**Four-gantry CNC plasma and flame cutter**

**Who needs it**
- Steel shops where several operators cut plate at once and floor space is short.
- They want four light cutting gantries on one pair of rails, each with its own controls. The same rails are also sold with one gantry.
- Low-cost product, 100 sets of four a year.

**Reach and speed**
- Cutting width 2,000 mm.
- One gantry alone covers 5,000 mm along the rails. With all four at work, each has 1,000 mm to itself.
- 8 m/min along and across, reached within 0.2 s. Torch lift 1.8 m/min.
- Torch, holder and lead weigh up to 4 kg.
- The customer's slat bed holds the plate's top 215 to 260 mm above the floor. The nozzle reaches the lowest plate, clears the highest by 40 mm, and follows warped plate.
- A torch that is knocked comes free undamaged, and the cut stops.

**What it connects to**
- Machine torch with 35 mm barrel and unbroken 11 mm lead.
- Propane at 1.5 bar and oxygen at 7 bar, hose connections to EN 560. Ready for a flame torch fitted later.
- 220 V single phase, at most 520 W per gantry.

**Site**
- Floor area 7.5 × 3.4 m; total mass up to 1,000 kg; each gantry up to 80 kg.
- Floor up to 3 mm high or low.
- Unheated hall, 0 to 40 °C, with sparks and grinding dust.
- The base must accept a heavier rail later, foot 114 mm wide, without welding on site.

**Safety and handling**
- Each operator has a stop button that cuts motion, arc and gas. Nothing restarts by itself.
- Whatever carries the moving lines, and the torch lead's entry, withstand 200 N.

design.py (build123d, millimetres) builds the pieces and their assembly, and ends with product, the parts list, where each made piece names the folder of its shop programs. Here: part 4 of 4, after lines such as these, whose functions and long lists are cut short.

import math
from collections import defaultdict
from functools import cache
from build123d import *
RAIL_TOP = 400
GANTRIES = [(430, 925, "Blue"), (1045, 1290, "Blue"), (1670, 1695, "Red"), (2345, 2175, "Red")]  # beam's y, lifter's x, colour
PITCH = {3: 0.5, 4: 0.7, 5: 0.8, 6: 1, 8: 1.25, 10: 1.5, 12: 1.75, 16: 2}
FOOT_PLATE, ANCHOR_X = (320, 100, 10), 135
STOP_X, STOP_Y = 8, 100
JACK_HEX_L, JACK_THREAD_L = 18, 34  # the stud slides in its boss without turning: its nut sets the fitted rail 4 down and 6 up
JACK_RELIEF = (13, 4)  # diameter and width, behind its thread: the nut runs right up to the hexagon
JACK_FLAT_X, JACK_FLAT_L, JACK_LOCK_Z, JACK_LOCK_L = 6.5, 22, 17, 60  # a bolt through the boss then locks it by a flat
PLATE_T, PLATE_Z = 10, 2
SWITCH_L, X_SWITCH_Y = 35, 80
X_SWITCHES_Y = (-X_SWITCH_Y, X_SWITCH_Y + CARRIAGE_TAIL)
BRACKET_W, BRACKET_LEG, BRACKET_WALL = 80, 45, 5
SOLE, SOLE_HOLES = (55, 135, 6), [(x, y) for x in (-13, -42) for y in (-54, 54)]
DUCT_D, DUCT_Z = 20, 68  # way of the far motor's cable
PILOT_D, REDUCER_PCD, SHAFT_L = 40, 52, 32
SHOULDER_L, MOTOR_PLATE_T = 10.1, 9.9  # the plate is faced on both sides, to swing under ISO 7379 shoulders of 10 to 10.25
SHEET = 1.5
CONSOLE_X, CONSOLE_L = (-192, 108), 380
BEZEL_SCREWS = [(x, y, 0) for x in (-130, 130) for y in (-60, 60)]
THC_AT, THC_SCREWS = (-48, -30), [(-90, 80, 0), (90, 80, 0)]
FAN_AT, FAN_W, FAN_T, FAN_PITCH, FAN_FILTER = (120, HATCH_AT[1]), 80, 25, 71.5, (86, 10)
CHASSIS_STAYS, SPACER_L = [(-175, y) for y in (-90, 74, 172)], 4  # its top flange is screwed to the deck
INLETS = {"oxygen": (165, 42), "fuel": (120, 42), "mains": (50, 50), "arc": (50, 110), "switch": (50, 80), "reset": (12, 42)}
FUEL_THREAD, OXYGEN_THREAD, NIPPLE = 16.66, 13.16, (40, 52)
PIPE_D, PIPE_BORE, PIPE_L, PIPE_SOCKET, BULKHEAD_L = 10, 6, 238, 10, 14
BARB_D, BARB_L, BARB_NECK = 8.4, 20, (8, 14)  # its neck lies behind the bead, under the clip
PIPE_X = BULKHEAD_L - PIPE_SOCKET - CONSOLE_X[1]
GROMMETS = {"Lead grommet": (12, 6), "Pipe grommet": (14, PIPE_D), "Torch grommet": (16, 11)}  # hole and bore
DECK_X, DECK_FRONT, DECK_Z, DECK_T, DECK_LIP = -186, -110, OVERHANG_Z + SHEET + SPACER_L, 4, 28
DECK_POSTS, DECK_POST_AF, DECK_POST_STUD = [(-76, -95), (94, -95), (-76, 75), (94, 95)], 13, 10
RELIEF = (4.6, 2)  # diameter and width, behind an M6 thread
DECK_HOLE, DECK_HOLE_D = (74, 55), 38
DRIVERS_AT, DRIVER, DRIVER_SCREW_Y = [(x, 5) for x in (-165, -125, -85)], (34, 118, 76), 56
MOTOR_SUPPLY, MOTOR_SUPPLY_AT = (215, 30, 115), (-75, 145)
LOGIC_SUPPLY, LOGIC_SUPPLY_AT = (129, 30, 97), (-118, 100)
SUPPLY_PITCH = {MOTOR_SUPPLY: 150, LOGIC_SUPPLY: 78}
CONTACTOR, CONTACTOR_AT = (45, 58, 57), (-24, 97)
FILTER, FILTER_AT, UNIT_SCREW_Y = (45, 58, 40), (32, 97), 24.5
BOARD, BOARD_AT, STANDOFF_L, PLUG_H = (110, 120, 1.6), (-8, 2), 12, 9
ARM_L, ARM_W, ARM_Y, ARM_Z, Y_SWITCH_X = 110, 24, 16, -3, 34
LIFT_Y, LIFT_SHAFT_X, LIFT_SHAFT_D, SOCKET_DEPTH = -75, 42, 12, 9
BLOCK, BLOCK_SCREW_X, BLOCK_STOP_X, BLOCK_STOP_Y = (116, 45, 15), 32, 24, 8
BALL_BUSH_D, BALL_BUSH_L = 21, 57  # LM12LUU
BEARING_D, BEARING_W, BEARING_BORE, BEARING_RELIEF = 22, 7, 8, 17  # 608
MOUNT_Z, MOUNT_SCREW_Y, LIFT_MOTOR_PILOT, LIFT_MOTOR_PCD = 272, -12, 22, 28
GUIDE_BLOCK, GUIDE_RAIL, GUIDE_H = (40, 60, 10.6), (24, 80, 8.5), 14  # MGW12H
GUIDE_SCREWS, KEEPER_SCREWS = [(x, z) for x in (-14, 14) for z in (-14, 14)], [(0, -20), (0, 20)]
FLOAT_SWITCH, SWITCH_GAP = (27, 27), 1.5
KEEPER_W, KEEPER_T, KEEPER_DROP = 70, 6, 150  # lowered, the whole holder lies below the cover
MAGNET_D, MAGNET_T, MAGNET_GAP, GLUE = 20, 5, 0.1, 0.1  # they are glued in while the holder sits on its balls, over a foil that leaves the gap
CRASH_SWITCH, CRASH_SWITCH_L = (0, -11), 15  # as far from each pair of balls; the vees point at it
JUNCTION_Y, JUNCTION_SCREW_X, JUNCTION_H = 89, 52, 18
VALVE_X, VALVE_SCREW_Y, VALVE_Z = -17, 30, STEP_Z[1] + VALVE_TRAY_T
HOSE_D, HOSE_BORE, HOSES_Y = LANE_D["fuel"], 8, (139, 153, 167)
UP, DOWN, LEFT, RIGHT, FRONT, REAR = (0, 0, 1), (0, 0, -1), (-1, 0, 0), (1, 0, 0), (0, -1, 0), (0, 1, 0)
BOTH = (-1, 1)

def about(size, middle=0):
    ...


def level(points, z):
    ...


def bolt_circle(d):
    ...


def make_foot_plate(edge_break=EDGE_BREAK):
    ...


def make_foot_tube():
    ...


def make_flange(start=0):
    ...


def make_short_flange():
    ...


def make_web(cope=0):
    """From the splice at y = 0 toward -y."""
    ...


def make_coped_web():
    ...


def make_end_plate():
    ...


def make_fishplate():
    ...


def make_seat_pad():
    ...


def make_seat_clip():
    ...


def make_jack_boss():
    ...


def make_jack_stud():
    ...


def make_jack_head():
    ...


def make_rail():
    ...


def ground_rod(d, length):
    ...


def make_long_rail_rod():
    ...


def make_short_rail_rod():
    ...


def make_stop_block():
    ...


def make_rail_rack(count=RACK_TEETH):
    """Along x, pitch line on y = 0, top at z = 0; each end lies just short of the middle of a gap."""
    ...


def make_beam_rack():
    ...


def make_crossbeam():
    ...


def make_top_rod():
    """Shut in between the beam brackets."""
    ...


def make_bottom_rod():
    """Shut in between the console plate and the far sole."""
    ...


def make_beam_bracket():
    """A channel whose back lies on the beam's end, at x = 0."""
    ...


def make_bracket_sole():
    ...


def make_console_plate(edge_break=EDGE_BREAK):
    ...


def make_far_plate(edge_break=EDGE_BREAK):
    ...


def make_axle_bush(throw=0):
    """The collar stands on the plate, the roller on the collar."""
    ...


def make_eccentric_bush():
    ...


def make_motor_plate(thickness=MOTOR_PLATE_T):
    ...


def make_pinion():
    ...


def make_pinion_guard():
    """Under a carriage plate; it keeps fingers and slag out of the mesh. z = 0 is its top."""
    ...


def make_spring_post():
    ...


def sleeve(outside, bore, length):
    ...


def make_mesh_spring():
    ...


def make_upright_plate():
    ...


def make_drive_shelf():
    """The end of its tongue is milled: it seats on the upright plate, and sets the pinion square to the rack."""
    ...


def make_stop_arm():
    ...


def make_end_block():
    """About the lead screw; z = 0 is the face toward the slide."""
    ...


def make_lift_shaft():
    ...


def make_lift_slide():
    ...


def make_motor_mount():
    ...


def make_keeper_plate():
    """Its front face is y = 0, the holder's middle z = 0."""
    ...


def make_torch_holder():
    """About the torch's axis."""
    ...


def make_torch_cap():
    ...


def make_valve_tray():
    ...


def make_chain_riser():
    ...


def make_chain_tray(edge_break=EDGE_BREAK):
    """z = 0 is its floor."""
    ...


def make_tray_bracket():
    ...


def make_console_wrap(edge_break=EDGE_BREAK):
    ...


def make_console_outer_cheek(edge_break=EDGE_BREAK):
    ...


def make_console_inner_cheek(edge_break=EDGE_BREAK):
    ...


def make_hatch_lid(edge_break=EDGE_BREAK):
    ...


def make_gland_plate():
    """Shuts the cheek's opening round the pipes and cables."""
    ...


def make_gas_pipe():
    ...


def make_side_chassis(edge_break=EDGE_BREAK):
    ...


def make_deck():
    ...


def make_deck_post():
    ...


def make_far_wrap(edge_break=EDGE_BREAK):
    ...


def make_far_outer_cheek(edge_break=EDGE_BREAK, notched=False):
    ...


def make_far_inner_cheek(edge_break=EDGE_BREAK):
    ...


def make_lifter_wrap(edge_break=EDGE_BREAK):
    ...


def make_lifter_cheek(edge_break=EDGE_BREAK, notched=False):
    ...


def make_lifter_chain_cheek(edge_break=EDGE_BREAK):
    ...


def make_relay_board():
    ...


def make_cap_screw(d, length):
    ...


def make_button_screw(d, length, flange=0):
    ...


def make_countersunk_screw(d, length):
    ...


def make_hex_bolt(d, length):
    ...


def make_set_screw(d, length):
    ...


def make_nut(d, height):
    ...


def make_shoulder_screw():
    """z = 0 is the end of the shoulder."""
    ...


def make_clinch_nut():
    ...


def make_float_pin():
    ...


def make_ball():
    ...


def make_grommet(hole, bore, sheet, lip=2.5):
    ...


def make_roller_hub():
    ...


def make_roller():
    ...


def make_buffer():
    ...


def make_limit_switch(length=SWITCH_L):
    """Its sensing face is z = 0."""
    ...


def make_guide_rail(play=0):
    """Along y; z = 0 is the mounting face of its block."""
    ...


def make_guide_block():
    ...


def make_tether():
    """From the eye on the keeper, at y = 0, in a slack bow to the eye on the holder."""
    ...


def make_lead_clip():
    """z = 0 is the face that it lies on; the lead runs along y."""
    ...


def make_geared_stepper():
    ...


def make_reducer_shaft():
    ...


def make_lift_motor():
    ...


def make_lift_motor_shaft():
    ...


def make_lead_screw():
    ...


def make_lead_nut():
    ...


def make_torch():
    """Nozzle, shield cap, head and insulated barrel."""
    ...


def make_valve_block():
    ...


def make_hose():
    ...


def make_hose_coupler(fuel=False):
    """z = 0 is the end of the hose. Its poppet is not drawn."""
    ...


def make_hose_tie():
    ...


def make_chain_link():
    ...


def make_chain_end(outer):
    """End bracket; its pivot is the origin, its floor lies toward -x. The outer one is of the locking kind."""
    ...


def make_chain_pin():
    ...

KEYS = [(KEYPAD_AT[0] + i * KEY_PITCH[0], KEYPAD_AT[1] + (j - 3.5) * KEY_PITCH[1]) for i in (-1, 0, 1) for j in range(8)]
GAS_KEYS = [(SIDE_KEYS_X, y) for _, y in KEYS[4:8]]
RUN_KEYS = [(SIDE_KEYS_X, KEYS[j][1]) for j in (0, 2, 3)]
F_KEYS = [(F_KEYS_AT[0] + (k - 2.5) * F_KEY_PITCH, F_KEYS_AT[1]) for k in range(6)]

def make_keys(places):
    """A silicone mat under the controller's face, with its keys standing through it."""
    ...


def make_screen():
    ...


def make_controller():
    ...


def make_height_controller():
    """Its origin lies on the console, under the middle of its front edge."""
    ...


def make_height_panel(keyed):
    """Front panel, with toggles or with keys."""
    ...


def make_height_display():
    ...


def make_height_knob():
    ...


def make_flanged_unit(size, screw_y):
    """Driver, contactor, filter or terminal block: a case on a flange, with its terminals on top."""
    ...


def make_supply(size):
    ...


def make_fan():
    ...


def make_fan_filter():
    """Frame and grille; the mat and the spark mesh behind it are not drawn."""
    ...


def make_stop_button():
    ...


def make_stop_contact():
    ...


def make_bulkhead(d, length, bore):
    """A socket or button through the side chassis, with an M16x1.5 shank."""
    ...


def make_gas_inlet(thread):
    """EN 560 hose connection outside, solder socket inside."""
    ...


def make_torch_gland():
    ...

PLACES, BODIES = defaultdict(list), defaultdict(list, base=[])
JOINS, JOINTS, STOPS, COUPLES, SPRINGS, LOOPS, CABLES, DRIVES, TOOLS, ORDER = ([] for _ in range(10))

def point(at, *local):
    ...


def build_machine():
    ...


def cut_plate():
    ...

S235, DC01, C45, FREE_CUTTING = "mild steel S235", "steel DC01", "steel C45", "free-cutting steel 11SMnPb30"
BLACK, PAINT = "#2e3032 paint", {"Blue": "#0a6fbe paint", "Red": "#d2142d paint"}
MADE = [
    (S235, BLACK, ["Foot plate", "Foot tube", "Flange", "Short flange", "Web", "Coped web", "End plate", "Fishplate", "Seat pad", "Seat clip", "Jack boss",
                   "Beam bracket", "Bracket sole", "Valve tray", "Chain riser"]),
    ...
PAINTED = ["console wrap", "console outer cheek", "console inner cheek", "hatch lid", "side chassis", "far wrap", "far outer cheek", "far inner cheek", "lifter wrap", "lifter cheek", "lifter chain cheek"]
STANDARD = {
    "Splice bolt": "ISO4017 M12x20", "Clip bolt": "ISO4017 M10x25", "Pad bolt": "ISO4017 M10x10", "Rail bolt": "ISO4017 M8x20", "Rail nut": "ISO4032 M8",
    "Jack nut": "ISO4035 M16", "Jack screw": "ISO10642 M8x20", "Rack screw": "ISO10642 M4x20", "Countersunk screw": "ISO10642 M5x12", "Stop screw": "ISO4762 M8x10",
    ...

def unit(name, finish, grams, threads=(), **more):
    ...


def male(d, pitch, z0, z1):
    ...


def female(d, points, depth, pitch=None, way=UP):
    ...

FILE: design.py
THREADS = {
    "Jack stud": male(16, PITCH[16], -JACK_RELIEF[1], -JACK_THREAD_L), "Deck post": male(6, PITCH[6], -RELIEF[1], -DECK_POST_STUD),
    "Console plate": female(6, level(DECK_POSTS, PLATE_Z), PLATE_T) + female(8, [(STOP_X, y, PLATE_Z) for y in X_SWITCHES_Y], PLATE_T, 1),
    "Stop arm": female(8, [(x * Y_SWITCH_X, ARM_Y) for x in BOTH], PLATE_T, 1),
    "End block": female(8, [(BLOCK_STOP_X, 0)], BLOCK[2], 1, DOWN),
    "Keeper plate": female(8, [(CRASH_SWITCH[0], 0, CRASH_SWITCH[1]), (FLOAT_SWITCH[0], 0, KEEPER_DROP + FLOAT_SWITCH[1])], KEEPER_T, 1, REAR),
}
ROLLER = "grooved track roller bearing LFR5201-10 2RS"
BEARING = "ball bearing 608 2RS"
STEPPER = "NEMA 23 stepper motor 2.2 N m 48 V 3.5 A with 5:1 planetary reducer, keyed shaft"
LIFT_MOTOR = "planetary gear motor 36 mm, 24 V 20 W, 600 rpm"
LEAD_SET = "lead screw Tr12x3 with machined ends and bronze flange nut"
GUIDE = "miniature linear guide MGW12H, preloaded, on 80 mm of tapped rail"
CNC = "7-inch CNC cutting controller, 24 V 15 W"
THC = "arc voltage torch height controller, 24 V 5 W"
SUPPLY_THREADS = {size: female(4, [(x, 0) for x in about(pitch)], 5) for size, pitch in SUPPLY_PITCH.items()}
BULKHEAD_THREAD = male(16, 1.5, 0, -BULKHEAD_L)
BOUGHT = {
    "Floor anchor": unit("concrete screw anchor 12 x 80, hexagon head", "zinc steel", 25, hosted=True),  # drawn down to the floor
    "Roller": unit(ROLLER, "steel", 58), "Roller hub": unit(ROLLER, "steel", 22),
    "Roller screw": unit("flanged button screw ISO 7380-2 M8x40", "zinc steel", 19, male(8, 1.25, 0, -40)),
    "Shoulder screw": unit("shoulder screw ISO 7379 8x10 M6", "blackened steel", 11, male(6, 1, 0, -11)),
    "Keeper screw": unit("flanged button screw ISO 7380-2 M5x10", "zinc steel", 3, male(5, 0.8, 0, -10)),
    "Disc springs": unit("stack of six disc springs DIN 2093 C 16, 5.4 free, 120 N at 4.1", "blackened steel", 3),
    "Spacer": unit("spacer sleeve 8 x 4.3 x 4", "zinc steel", 1),
    "Buffer": unit("polyurethane bump stop 10 x 10, 90 Shore A, with M4 stud", "black rubber", 2, male(4, 0.7, 0, -8)),
    "Limit switch": unit("inductive proximity switch M8x1, 3 mm on steel only, normally closed, 24 V", "chrome", 12, male(8, 1, 0, SWITCH_L)),
    "Lift switch": unit("inductive proximity switch M8x1, 4 mm on all metals, normally closed, 24 V", "chrome", 12, male(8, 1, 0, SWITCH_L)),
    "Float switch": unit("inductive proximity switch M8x1, 2 mm on all metals, normally open, 24 V", "chrome", 12, male(8, 1, 0, SWITCH_L)),
    "Crash switch": unit("short inductive proximity switch M8x1 with side lead, 2 mm on all metals, normally open, 24 V", "chrome", 6, male(8, 1, 0, CRASH_SWITCH_L)),
    "Guide block": unit(GUIDE, "steel", 100, female(3, GUIDE_SCREWS, 3.6)),
    "Guide rail": unit(GUIDE, "steel", 120, female(4, level(KEEPER_SCREWS, GUIDE_H), GUIDE_RAIL[2], way=DOWN)),
    "Tether": unit("wire rope lanyard 1.5 mm with two eyes for M4", "steel", 3),
    "Lead clip": unit("cushioned P-clip for an 11 mm cable", "zinc steel", 3),
    "Geared stepper": unit(STEPPER, "#3a3c40 paint", 1950, female(5, bolt_circle(REDUCER_PCD), 12)), "Reducer shaft": unit(STEPPER, "steel", 90),
    "Lift motor": unit(LIFT_MOTOR, "zinc steel", 380, female(3, bolt_circle(LIFT_MOTOR_PCD), 8)), "Lift motor shaft": unit(LIFT_MOTOR, "steel", 15),
    "Lead screw": unit(LEAD_SET, "steel", 160), "Lead nut": unit(LEAD_SET, "bronze", 60),
    "Coupling": unit("clamp coupling 19 x 25, bores 8 and 8", "aluminium", 16),  # drawn without its slits and two clamp screws
    "Bearing outer ring": unit(BEARING, "steel", 8), "Bearing inner ring": unit(BEARING, "steel", 4),
    "Ball bush": unit("linear ball bearing LM12LUU", "steel", 80),
    "Torch": unit("plasma machine torch, 35 mm barrel", "#9a9c9e plastic", 700),
    "Valve block": unit("block of three gas solenoid valves, 24 V 15 W", "brass", 900, female(4, [(0, y * VALVE_SCREW_Y) for y in BOTH], 8)),
    "Fuel hose": unit("fuel gas hose 8 x 13", "#a8434a rubber", 55, material="rubber NBR"),
    "Oxygen hose": unit("oxygen hose 8 x 13", "#1f86ad rubber", 55, material="rubber EPDM"),
    "Fuel hose end": unit("fuel gas hose 8 x 13, its end on a barb", "#a8434a rubber", 2, material="rubber NBR"),  # between its ends each supply hose is one of the cables
    "Oxygen hose end": unit("oxygen hose 8 x 13, its end on a barb", "#1f86ad rubber", 2, material="rubber EPDM"),
    "Hose coupler": unit("self-closing quick coupling DN 5 for oxygen, coded round, 8 mm tail", "brass", 25),
    "Fuel coupler": unit("self-closing quick coupling DN 5 for fuel gas, coded hexagonal, 8 mm tail", "brass", 25),
    "Hose clip": unit("stepless hose clip 13 x 5", "steel", 1, material="stainless steel 304", flexible=True),
    "Hose tie": unit("cable tie 5 mm", "white plastic", 1, material="PA6"),
    "Chain link": unit("drag chain link 25 x 57, pitch 62, R90, with divider", "black plastic", 52, material="PA6-GF30"),
    "Chain pin": unit("drag chain pivot pin", "#e6d25a plastic", 1.5, material="PA6"),
    "Chain fixed end": unit("drag chain end bracket, outer, locking", "black plastic", 22, material="PA6-GF30"),
    "Chain moving end": unit("drag chain end bracket, inner, pivoting", "black plastic", 22, material="PA6-GF30"),
    "Controller": unit(CNC, "#303338 plastic", 1300, female(3, BEZEL_SCREWS, 5.3)), "Screen": unit(CNC, "#1d211f plastic", 70),
    "Keypad": unit(CNC, "#e8ecf0 plastic", 20), "Gas keys": unit(CNC, "#e3d75a plastic", 4), "Run keys": unit(CNC, "#d9586a plastic", 3), "Function keys": unit(CNC, "#35b0a0 plastic", 5),
    "Height controller": unit(THC, "#2b2c2e plastic", 1900, female(4, THC_SCREWS, 9)), "Knob panel": unit(THC, "white plastic", 80), "Key panel": unit(THC, "#4a5058 plastic", 80),
    "Height display": unit(THC, "#8b8e90 plastic", 3), "Height knob": unit(THC, "black plastic", 3),
    "Stepper driver": unit("stepper driver DM556, 48 V 5.6 A", "black plastic", 280),
    "Motor supply": unit("power supply 220 V to 48 V 350 W", "aluminium", 760, SUPPLY_THREADS[MOTOR_SUPPLY]),
    "Logic supply": unit("power supply 220 V to 24 V 100 W", "aluminium", 340, SUPPLY_THREADS[LOGIC_SUPPLY]),
    "Contactor": unit("mini contactor 9 A, coil 24 V", "grey plastic", 180),
    "Mains filter": unit("mains filter 220 V 6 A with fuse and terminals", "zinc steel", 130),
    "Terminal block": unit("terminal block, 14 ways", "grey plastic", 45),
    "Deck grommet": unit("grommet for a 38 mm hole", "black rubber", 4, material="rubber"),
    "Duct grommet": unit("grommet for a 20 mm hole", "black rubber", 3, material="rubber"),
    **{name: unit(f"grommet for a {hole} mm hole", "black rubber", 1, material="rubber") for name, (hole, _) in GROMMETS.items()},
    "Earth lug": unit("earth ring terminal M4", "brass", 1),
    "Earth washer": unit("toothed lock washer DIN 6798 for M4", "zinc steel", 0.2),
    "Fan": unit("fan 80 x 25, 24 V 2 W", "black plastic", 80, female(4, bolt_circle(FAN_PITCH * 2 ** 0.5), FAN_T)),
    "Fan filter": unit("filter grille for an 80 mm fan, with washable mat and spark mesh", "black plastic", 30),
    "Stop button": unit("latching emergency stop head, 22 mm", "red plastic", 30, male(22, 1, 0, -14)),
    "Stop contact": unit("emergency stop switch block, normally closed, 24 V 6 A", "black plastic", 30, female(22, [(0, 0)], 15, 1)),
    "Fuel inlet": unit("brass bulkhead union M16x1.5, EN 560 fuel gas hose connection to 10 mm pipe", "chrome", 65, BULKHEAD_THREAD, material="brass C360"),
    "Oxygen inlet": unit("brass bulkhead union M16x1.5, EN 560 oxygen hose connection to 10 mm pipe", "chrome", 60, BULKHEAD_THREAD, material="brass C360"),
    "Mains inlet": unit("keyed mains inlet M16x1.5, two poles and leading earth, 250 V 10 A", "black plastic", 20, BULKHEAD_THREAD),
    "Main switch": unit("latching push switch M16x1.5, two poles, 250 V 6 A", "black plastic", 15, BULKHEAD_THREAD),
    "Reset button": unit("push button switch M16x1.5, normally open, 24 V 2 A", "chrome", 20, BULKHEAD_THREAD),
    "Arc socket": unit("keyed signal socket M16x1.5, 6 poles, 24 V", "chrome", 30, BULKHEAD_THREAD),
    "Torch gland": unit("cable gland M20x1.5 with strain relief, for 6 to 14 mm", "black plastic", 12, male(20, 1.5, 0, -BULKHEAD_L)),
}


def folder(name):
    return name.lower().replace(" ", "_")


def copies(name, piece):
    return [at * piece for at in PLACES[name]]


if __name__ == "__main__":
    build_machine()
    assembly = Compound(children=[
        *copies("Foot plate", make_foot_plate()),  # Foot plate
        *copies("Foot tube", make_foot_tube()),  # Foot tube
        *copies("Flange", make_flange()),  # Flange
        *copies("Short flange", make_short_flange()),  # Short flange
        *copies("Web", make_web()),  # Web
        *copies("Coped web", make_coped_web()),  # Coped web
        *copies("End plate", make_end_plate()),  # End plate
        *copies("Fishplate", make_fishplate()),  # Fishplate
        *copies("Seat pad", make_seat_pad()),  # Seat pad
        *copies("Seat clip", make_seat_clip()),  # Seat clip
        *copies("Jack boss", make_jack_boss()),  # Jack boss
        *copies("Beam bracket", make_beam_bracket()),  # Beam bracket
        *copies("Bracket sole", make_bracket_sole()),  # Bracket sole
        *copies("Valve tray", make_valve_tray()),  # Valve tray
        *copies("Chain riser", make_chain_riser()),  # Chain riser
        *copies("Jack head", make_jack_head()),  # Jack head
        *copies("Motor plate", make_motor_plate()),  # Motor plate
        *copies("Keeper plate", make_keeper_plate()),  # Keeper plate
        *copies("Tray bracket", make_tray_bracket()),  # Tray bracket
        *copies("Jack stud", make_jack_stud()),  # Jack stud
        *copies("Axle bush", make_axle_bush()),  # Axle bush
        *copies("Eccentric bush", make_eccentric_bush()),  # Eccentric bush
        *copies("Spring post", make_spring_post()),  # Spring post
        *copies("Deck post", make_deck_post()),  # Deck post
        *copies("Rail rack", make_rail_rack()),  # Rail rack
        *copies("Beam rack", make_beam_rack()),  # Beam rack
        *copies("Pinion", make_pinion()),  # Pinion
        *copies("Rail", make_rail()),  # Rail
        *copies("Crossbeam", make_crossbeam()),  # Crossbeam
        *copies("Long rail rod", make_long_rail_rod()),  # Long rail rod
        *copies("Short rail rod", make_short_rail_rod()),  # Short rail rod
        *copies("Top rod", make_top_rod()),  # Top rod
        *copies("Bottom rod", make_bottom_rod()),  # Bottom rod
        *copies("Lift shaft", make_lift_shaft()),  # Lift shaft
        *copies("Console plate", make_console_plate()),  # Console plate
        *copies("Far plate", make_far_plate()),  # Far plate
        *copies("Upright plate", make_upright_plate()),  # Upright plate
        *copies("Drive shelf", make_drive_shelf()),  # Drive shelf
        *copies("Stop arm", make_stop_arm()),  # Stop arm
        *copies("Motor mount", make_motor_mount()),  # Motor mount
        *copies("Pinion guard", make_pinion_guard()),  # Pinion guard
        *copies("End block", make_end_block()),  # End block
        *copies("Lift slide", make_lift_slide()),  # Lift slide
        *copies("Torch holder", make_torch_holder()),  # Torch holder
        *copies("Torch cap", make_torch_cap()),  # Torch cap
        *copies("Stop block", make_stop_block()),  # Stop block
        *copies("Gas pipe", make_gas_pipe()),  # Gas pipe
        *copies("Gland plate", make_gland_plate()),  # Gland plate
        *copies("Deck", make_deck()),  # Deck
        *copies("Chain tray", make_chain_tray()),  # Chain tray
        *copies("Mesh spring", make_mesh_spring()),  # Mesh spring
        *copies("Relay board", make_relay_board()),  # Relay board
        *copies("Blue console wrap", make_console_wrap()),  # Blue console wrap
        *copies("Blue console outer cheek", make_console_outer_cheek()),  # Blue console outer cheek
        *copies("Blue console inner cheek", make_console_inner_cheek()),  # Blue console inner cheek
        *copies("Blue hatch lid", make_hatch_lid()),  # Blue hatch lid
        *copies("Blue side chassis", make_side_chassis()),  # Blue side chassis
        *copies("Blue far wrap", make_far_wrap()),  # Blue far wrap
        *copies("Blue far outer cheek", make_far_outer_cheek()),  # Blue far outer cheek
        *copies("Blue far inner cheek", make_far_inner_cheek()),  # Blue far inner cheek
        *copies("Blue lifter wrap", make_lifter_wrap()),  # Blue lifter wrap
        *copies("Blue lifter cheek", make_lifter_cheek()),  # Blue lifter cheek
        *copies("Blue lifter chain cheek", make_lifter_chain_cheek()),  # Blue lifter chain cheek
        *copies("Red console wrap", make_console_wrap()),  # Red console wrap
        *copies("Red console outer cheek", make_console_outer_cheek()),  # Red console outer cheek
        *copies("Red console inner cheek", make_console_inner_cheek()),  # Red console inner cheek
        *copies("Red hatch lid", make_hatch_lid()),  # Red hatch lid
        *copies("Red side chassis", make_side_chassis()),  # Red side chassis
        *copies("Red far wrap", make_far_wrap()),  # Red far wrap
        *copies("Red far outer cheek", make_far_outer_cheek()),  # Red far outer cheek
        *copies("Red far inner cheek", make_far_inner_cheek()),  # Red far inner cheek
        *copies("Red lifter wrap", make_lifter_wrap()),  # Red lifter wrap
        *copies("Red lifter cheek", make_lifter_cheek()),  # Red lifter cheek
        *copies("Red lifter chain cheek", make_lifter_chain_cheek()),  # Red lifter chain cheek
        *copies("Splice bolt", make_hex_bolt(12, 20)),  # Splice bolt
        *copies("Clip bolt", make_hex_bolt(10, 25)),  # Clip bolt
        *copies("Pad bolt", make_hex_bolt(10, 10)),  # Pad bolt
        *copies("Rail bolt", make_hex_bolt(8, 20)),  # Rail bolt
        *copies("Rail nut", make_nut(8, 6.8)),  # Rail nut
        *copies("Jack nut", make_nut(16, 8)),  # Jack nut
        *copies("Jack screw", make_countersunk_screw(8, 20)),  # Jack screw
        *copies("Jack bolt", make_hex_bolt(10, JACK_LOCK_L)),  # Jack bolt
        *copies("Block screw", make_countersunk_screw(6, 25)),  # Block screw
        *copies("Rack screw", make_countersunk_screw(4, 20)),  # Rack screw
        *copies("Countersunk screw", make_countersunk_screw(5, 12)),  # Countersunk screw
        *copies("Stop screw", make_cap_screw(8, 10)),  # Stop screw
        *copies("Screw M8x20", make_cap_screw(8, 20)),  # Screw M8x20
        *copies("Screw M8x16", make_cap_screw(8, 16)),  # Screw M8x16
        *copies("Screw M5x35", make_cap_screw(5, 35)),  # Screw M5x35
        *copies("Screw M5x20", make_cap_screw(5, 20)),  # Screw M5x20
        *copies("Screw M5x12", make_cap_screw(5, 12)),  # Screw M5x12
        *copies("Screw M4x12", make_cap_screw(4, 12)),  # Screw M4x12
        *copies("Screw M3x35", make_cap_screw(3, 35)),  # Screw M3x35
        *copies("Screw M3x16", make_cap_screw(3, 16)),  # Screw M3x16
        *copies("Button screw", make_button_screw(4, 12)),  # Button screw
        *copies("Screw M4x8", make_button_screw(4, 8)),  # Screw M4x8
        *copies("Screw M3x6", make_button_screw(3, 6)),  # Screw M3x6
        *copies("Set screw", make_set_screw(5, 6)),  # Set screw
        *copies("Spring screw", make_set_screw(6, 35)),  # Spring screw
        *copies("Spring nut", make_nut(6, 7)),  # Spring nut
        *copies("Earth nut", make_nut(4, 3.2)),  # Earth nut
        *copies("Rack nut", make_nut(4, 3.2)),  # Rack nut
        *copies("Switch nut", make_nut(8, 4)),  # Switch nut
        *copies("Bulkhead nut", make_nut(16, 8)),  # Bulkhead nut
        *copies("Gland nut", make_nut(20, 10)),  # Gland nut
        *copies("Clinch nut", make_clinch_nut()),  # Clinch nut
        *copies("Float pin", make_float_pin()),  # Float pin
        *copies("Standoff", sleeve(4.2, 3, STANDOFF_L)),  # Standoff
        *copies("Magnet", ground_rod(MAGNET_D, MAGNET_T)),  # Magnet
        *copies("Locating ball", make_ball()),  # Locating ball
        *copies("Bearing outer ring", sleeve(BEARING_D, 13, BEARING_W)),  # Bearing outer ring
        *copies("Bearing inner ring", sleeve(12.5, BEARING_BORE, BEARING_W)),  # Bearing inner ring
        *copies("Floor anchor", make_hex_bolt(12, FOOT_PLATE[2])),  # Floor anchor
        *copies("Roller", make_roller()),  # Roller
        *copies("Roller hub", make_roller_hub()),  # Roller hub
        *copies("Roller screw", make_button_screw(8, 40, flange=17.8)),  # Roller screw
        *copies("Shoulder screw", make_shoulder_screw()),  # Shoulder screw
        *copies("Keeper screw", make_button_screw(5, 10, flange=11.8)),  # Keeper screw
        *copies("Disc springs", sleeve(16, 8.2, SHOULDER_L - SOLE[2])),  # Disc springs
        *copies("Spacer", sleeve(8, 4.3, SPACER_L)),  # Spacer
        *copies("Buffer", make_buffer()),  # Buffer
        *copies("Limit switch", make_limit_switch()),  # Limit switch
        *copies("Lift switch", make_limit_switch()),  # Lift switch
        *copies("Float switch", make_limit_switch()),  # Float switch
        *copies("Crash switch", make_limit_switch(CRASH_SWITCH_L)),  # Crash switch
        *copies("Guide block", make_guide_block()),  # Guide block
        *copies("Guide rail", make_guide_rail()),  # Guide rail
        *copies("Tether", make_tether()),  # Tether
        *copies("Lead clip", make_lead_clip()),  # Lead clip
        *copies("Geared stepper", make_geared_stepper()),  # Geared stepper
        *copies("Reducer shaft", make_reducer_shaft()),  # Reducer shaft
        *copies("Lift motor", make_lift_motor()),  # Lift motor
        *copies("Lift motor shaft", make_lift_motor_shaft()),  # Lift motor shaft
        *copies("Lead screw", make_lead_screw()),  # Lead screw
        *copies("Lead nut", make_lead_nut()),  # Lead nut
        *copies("Coupling", sleeve(19, 8, 25)),  # Coupling
        *copies("Ball bush", sleeve(BALL_BUSH_D, LIFT_SHAFT_D + 0.04, BALL_BUSH_L)),  # Ball bush
        *copies("Torch", make_torch()),  # Torch
        *copies("Valve block", make_valve_block()),  # Valve block
        *copies("Fuel hose", make_hose()),  # Fuel hose
        *copies("Oxygen hose", make_hose()),  # Oxygen hose
        *copies("Fuel hose end", sleeve(HOSE_D, HOSE_BORE, BARB_L)),  # Fuel hose end
        *copies("Oxygen hose end", sleeve(HOSE_D, HOSE_BORE, BARB_L)),  # Oxygen hose end
        *copies("Hose coupler", make_hose_coupler()),  # Hose coupler
        *copies("Fuel coupler", make_hose_coupler(fuel=True)),  # Fuel coupler
        *copies("Hose clip", sleeve(HOSE_D + 1, HOSE_D - 0.2, 5)),  # Hose clip
        *copies("Hose tie", make_hose_tie()),  # Hose tie
        *copies("Chain link", make_chain_link()),  # Chain link
        *copies("Chain pin", make_chain_pin()),  # Chain pin
        *copies("Chain fixed end", make_chain_end(outer=True)),  # Chain fixed end
        *copies("Chain moving end", make_chain_end(outer=False)),  # Chain moving end
        *copies("Controller", make_controller()),  # Controller
        *copies("Screen", make_screen()),  # Screen
        *copies("Keypad", make_keys(KEYS)),  # Keypad
        *copies("Gas keys", make_keys(GAS_KEYS)),  # Gas keys
        *copies("Run keys", make_keys(RUN_KEYS)),  # Run keys
        *copies("Function keys", make_keys(F_KEYS)),  # Function keys
        *copies("Height controller", make_height_controller()),  # Height controller
        *copies("Knob panel", make_height_panel(keyed=False)),  # Knob panel
        *copies("Key panel", make_height_panel(keyed=True)),  # Key panel
        *copies("Height display", make_height_display()),  # Height display
        *copies("Height knob", make_height_knob()),  # Height knob
        *copies("Stepper driver", make_flanged_unit(DRIVER, DRIVER_SCREW_Y)),  # Stepper driver
        *copies("Motor supply", make_supply(MOTOR_SUPPLY)),  # Motor supply
        *copies("Logic supply", make_supply(LOGIC_SUPPLY)),  # Logic supply
        *copies("Contactor", make_flanged_unit(CONTACTOR, UNIT_SCREW_Y)),  # Contactor
        *copies("Mains filter", make_flanged_unit(FILTER, UNIT_SCREW_Y)),  # Mains filter
        *copies("Terminal block", make_flanged_unit((22, 114, JUNCTION_H), JUNCTION_SCREW_X)),  # Terminal block
        *copies("Earth lug", sleeve(14, 4.3, 1)),  # Earth lug
        *copies("Earth washer", sleeve(8, 4.3, 1)),  # Earth washer
        *copies("Fan", make_fan()),  # Fan
        *copies("Fan filter", make_fan_filter()),  # Fan filter
        *copies("Stop button", make_stop_button()),  # Stop button
        *copies("Stop contact", make_stop_contact()),  # Stop contact
        *copies("Fuel inlet", make_gas_inlet(FUEL_THREAD)),  # Fuel inlet
        *copies("Oxygen inlet", make_gas_inlet(OXYGEN_THREAD)),  # Oxygen inlet
        *copies("Mains inlet", make_bulkhead(20, 20, 16)),  # Mains inlet
        *copies("Main switch", make_bulkhead(18, 9, 12)),  # Main switch
        *copies("Reset button", make_bulkhead(18, 9, 12)),  # Reset button
        *copies("Arc socket", make_bulkhead(18, 20, 14)),  # Arc socket
        *copies("Torch gland", make_torch_gland()),  # Torch gland
        *copies("Deck grommet", make_grommet(DECK_HOLE_D, 32, DECK_T, lip=0.5)),  # Deck grommet
        *copies("Duct grommet", make_grommet(DUCT_D, 10, BRACKET_WALL, lip=0.5)),  # Duct grommet
        *copies("Lead grommet", make_grommet(*GROMMETS["Lead grommet"], SHEET)),  # Lead grommet
        *copies("Pipe grommet", make_grommet(*GROMMETS["Pipe grommet"], SHEET)),  # Pipe grommet
        *copies("Torch grommet", make_grommet(*GROMMETS["Torch grommet"], SHEET)),  # Torch grommet
    ])

    first = Pos(0, GANTRIES[0][0], RAIL_TOP)
    product = {
        "name": "Light gantry CNC plasma cutter",
        "yearly": 100,  # sets of four: some 400 gantries a year
        "pieces": {
            **{name: {"folder": folder(name), "material": material, "finish": finish, **({"threads": THREADS[name]} if name in THREADS else {})} for material, finish, names in MADE for name in names},
            **{f"{colour} {name}": {"folder": folder(name), "material": DC01, "finish": paint} for colour, paint in PAINT.items() for name in PAINTED},
            **{name: {"bought": size} for name, size in STANDARD.items()},
            **BOUGHT,
        },
        "bodies": BODIES, "joins": JOINS, "joints": JOINTS, "stops": STOPS, "couples": COUPLES, "springs": SPRINGS, "loops": LOOPS,
        "drives": DRIVES, "tools": TOOLS,
        # Electrics of each gantry:
        # 220 V, 6 A: inlet - main switch - fused filter - logic supply, and through the contactor to the motor supply.
        #   Earth: inlet - stud on the side chassis - stud on the deck - filter, and stud on the hood; 6 mm2 from the chassis to the chain tray and, through the chain, to the lifter.
        #   The floor beams' studs are linked across each splice, and take the hall's earth.
        # 48 V, 7.3 A: motor supply - three drivers (5.6 A peak) - left X motor, right X motor (through the beam), Y motor (through the chain), 4 x 0.75 mm2 shielded.
        #   The controller sends step and direction over the relay board to each driver; both X drivers get the same. The steppers have no brakes and no encoders.
        #   The two X racks face opposite ways, so the right X motor turns against the left one: its leads A+ and A- are crossed at its driver.
        # 24 V, 4.5 A: logic supply - the relay board's fuse - controller, fan, switches.
        # 24 V behind the stop button and the self-holding relay K5: contactor coil, arc start relay, three valve relays, height controller, and the controller's stop input.
        #   The button cuts all drives, the arc and the gas, and ends the program. After it is released, or the mains come back, all stays off until the reset button is pressed.
        # Controller to height controller: up, down, find the plate, automatic height. Back: ready at pierce height. Both read the crash switch and the source's arc-OK contact.
        # Lifter multicore, 14 x 0.25 mm2 shielded: relay board - chain - terminal block - lift motor (height controller, 2 A peak), gas valves, two Y switches, two Z switches, float switch, crash switch.
        # Two X switches go straight to the relay board. Arc start, arc OK and divided arc voltage use the arc socket. The torch's lead leaves by its gland for the plasma source, in its own cabinet.
        "cables": CABLES,
        "order": ORDER,
        "stands": False, "mounted": [copy for copy in BODIES["base"] if copy.startswith(("Foot plate", "Floor anchor"))],
        "show": cut_plate(),
        "spec": {
            "grams": 880000,  # estimated: 600 kg of base and rails, and four gantries of 70 kg
            "volts": 220, "watts": 520,  # of one gantry, at its own mains inlet; all four together draw 2080 W
            "loads": [{"on": on, "newtons": 200, "way": way} for on, way in (("Chain tray-1", DOWN), ("Valve tray-1", DOWN), ("Deck-1", REAR), ("Torch gland-1", LEFT))],
            "flows": [{"of": medium, "bar": bar, "bore": 5, "in": point(first, -CONSOLE_X[1] - NIPPLE[0], *INLETS[gas]), "out": point(first, PIPE_X + PIPE_L - 2, *INLETS[gas])}
                      for gas, medium, bar in (("fuel", "propane", 1.5), ("oxygen", "oxygen", 7))],
        },
    }
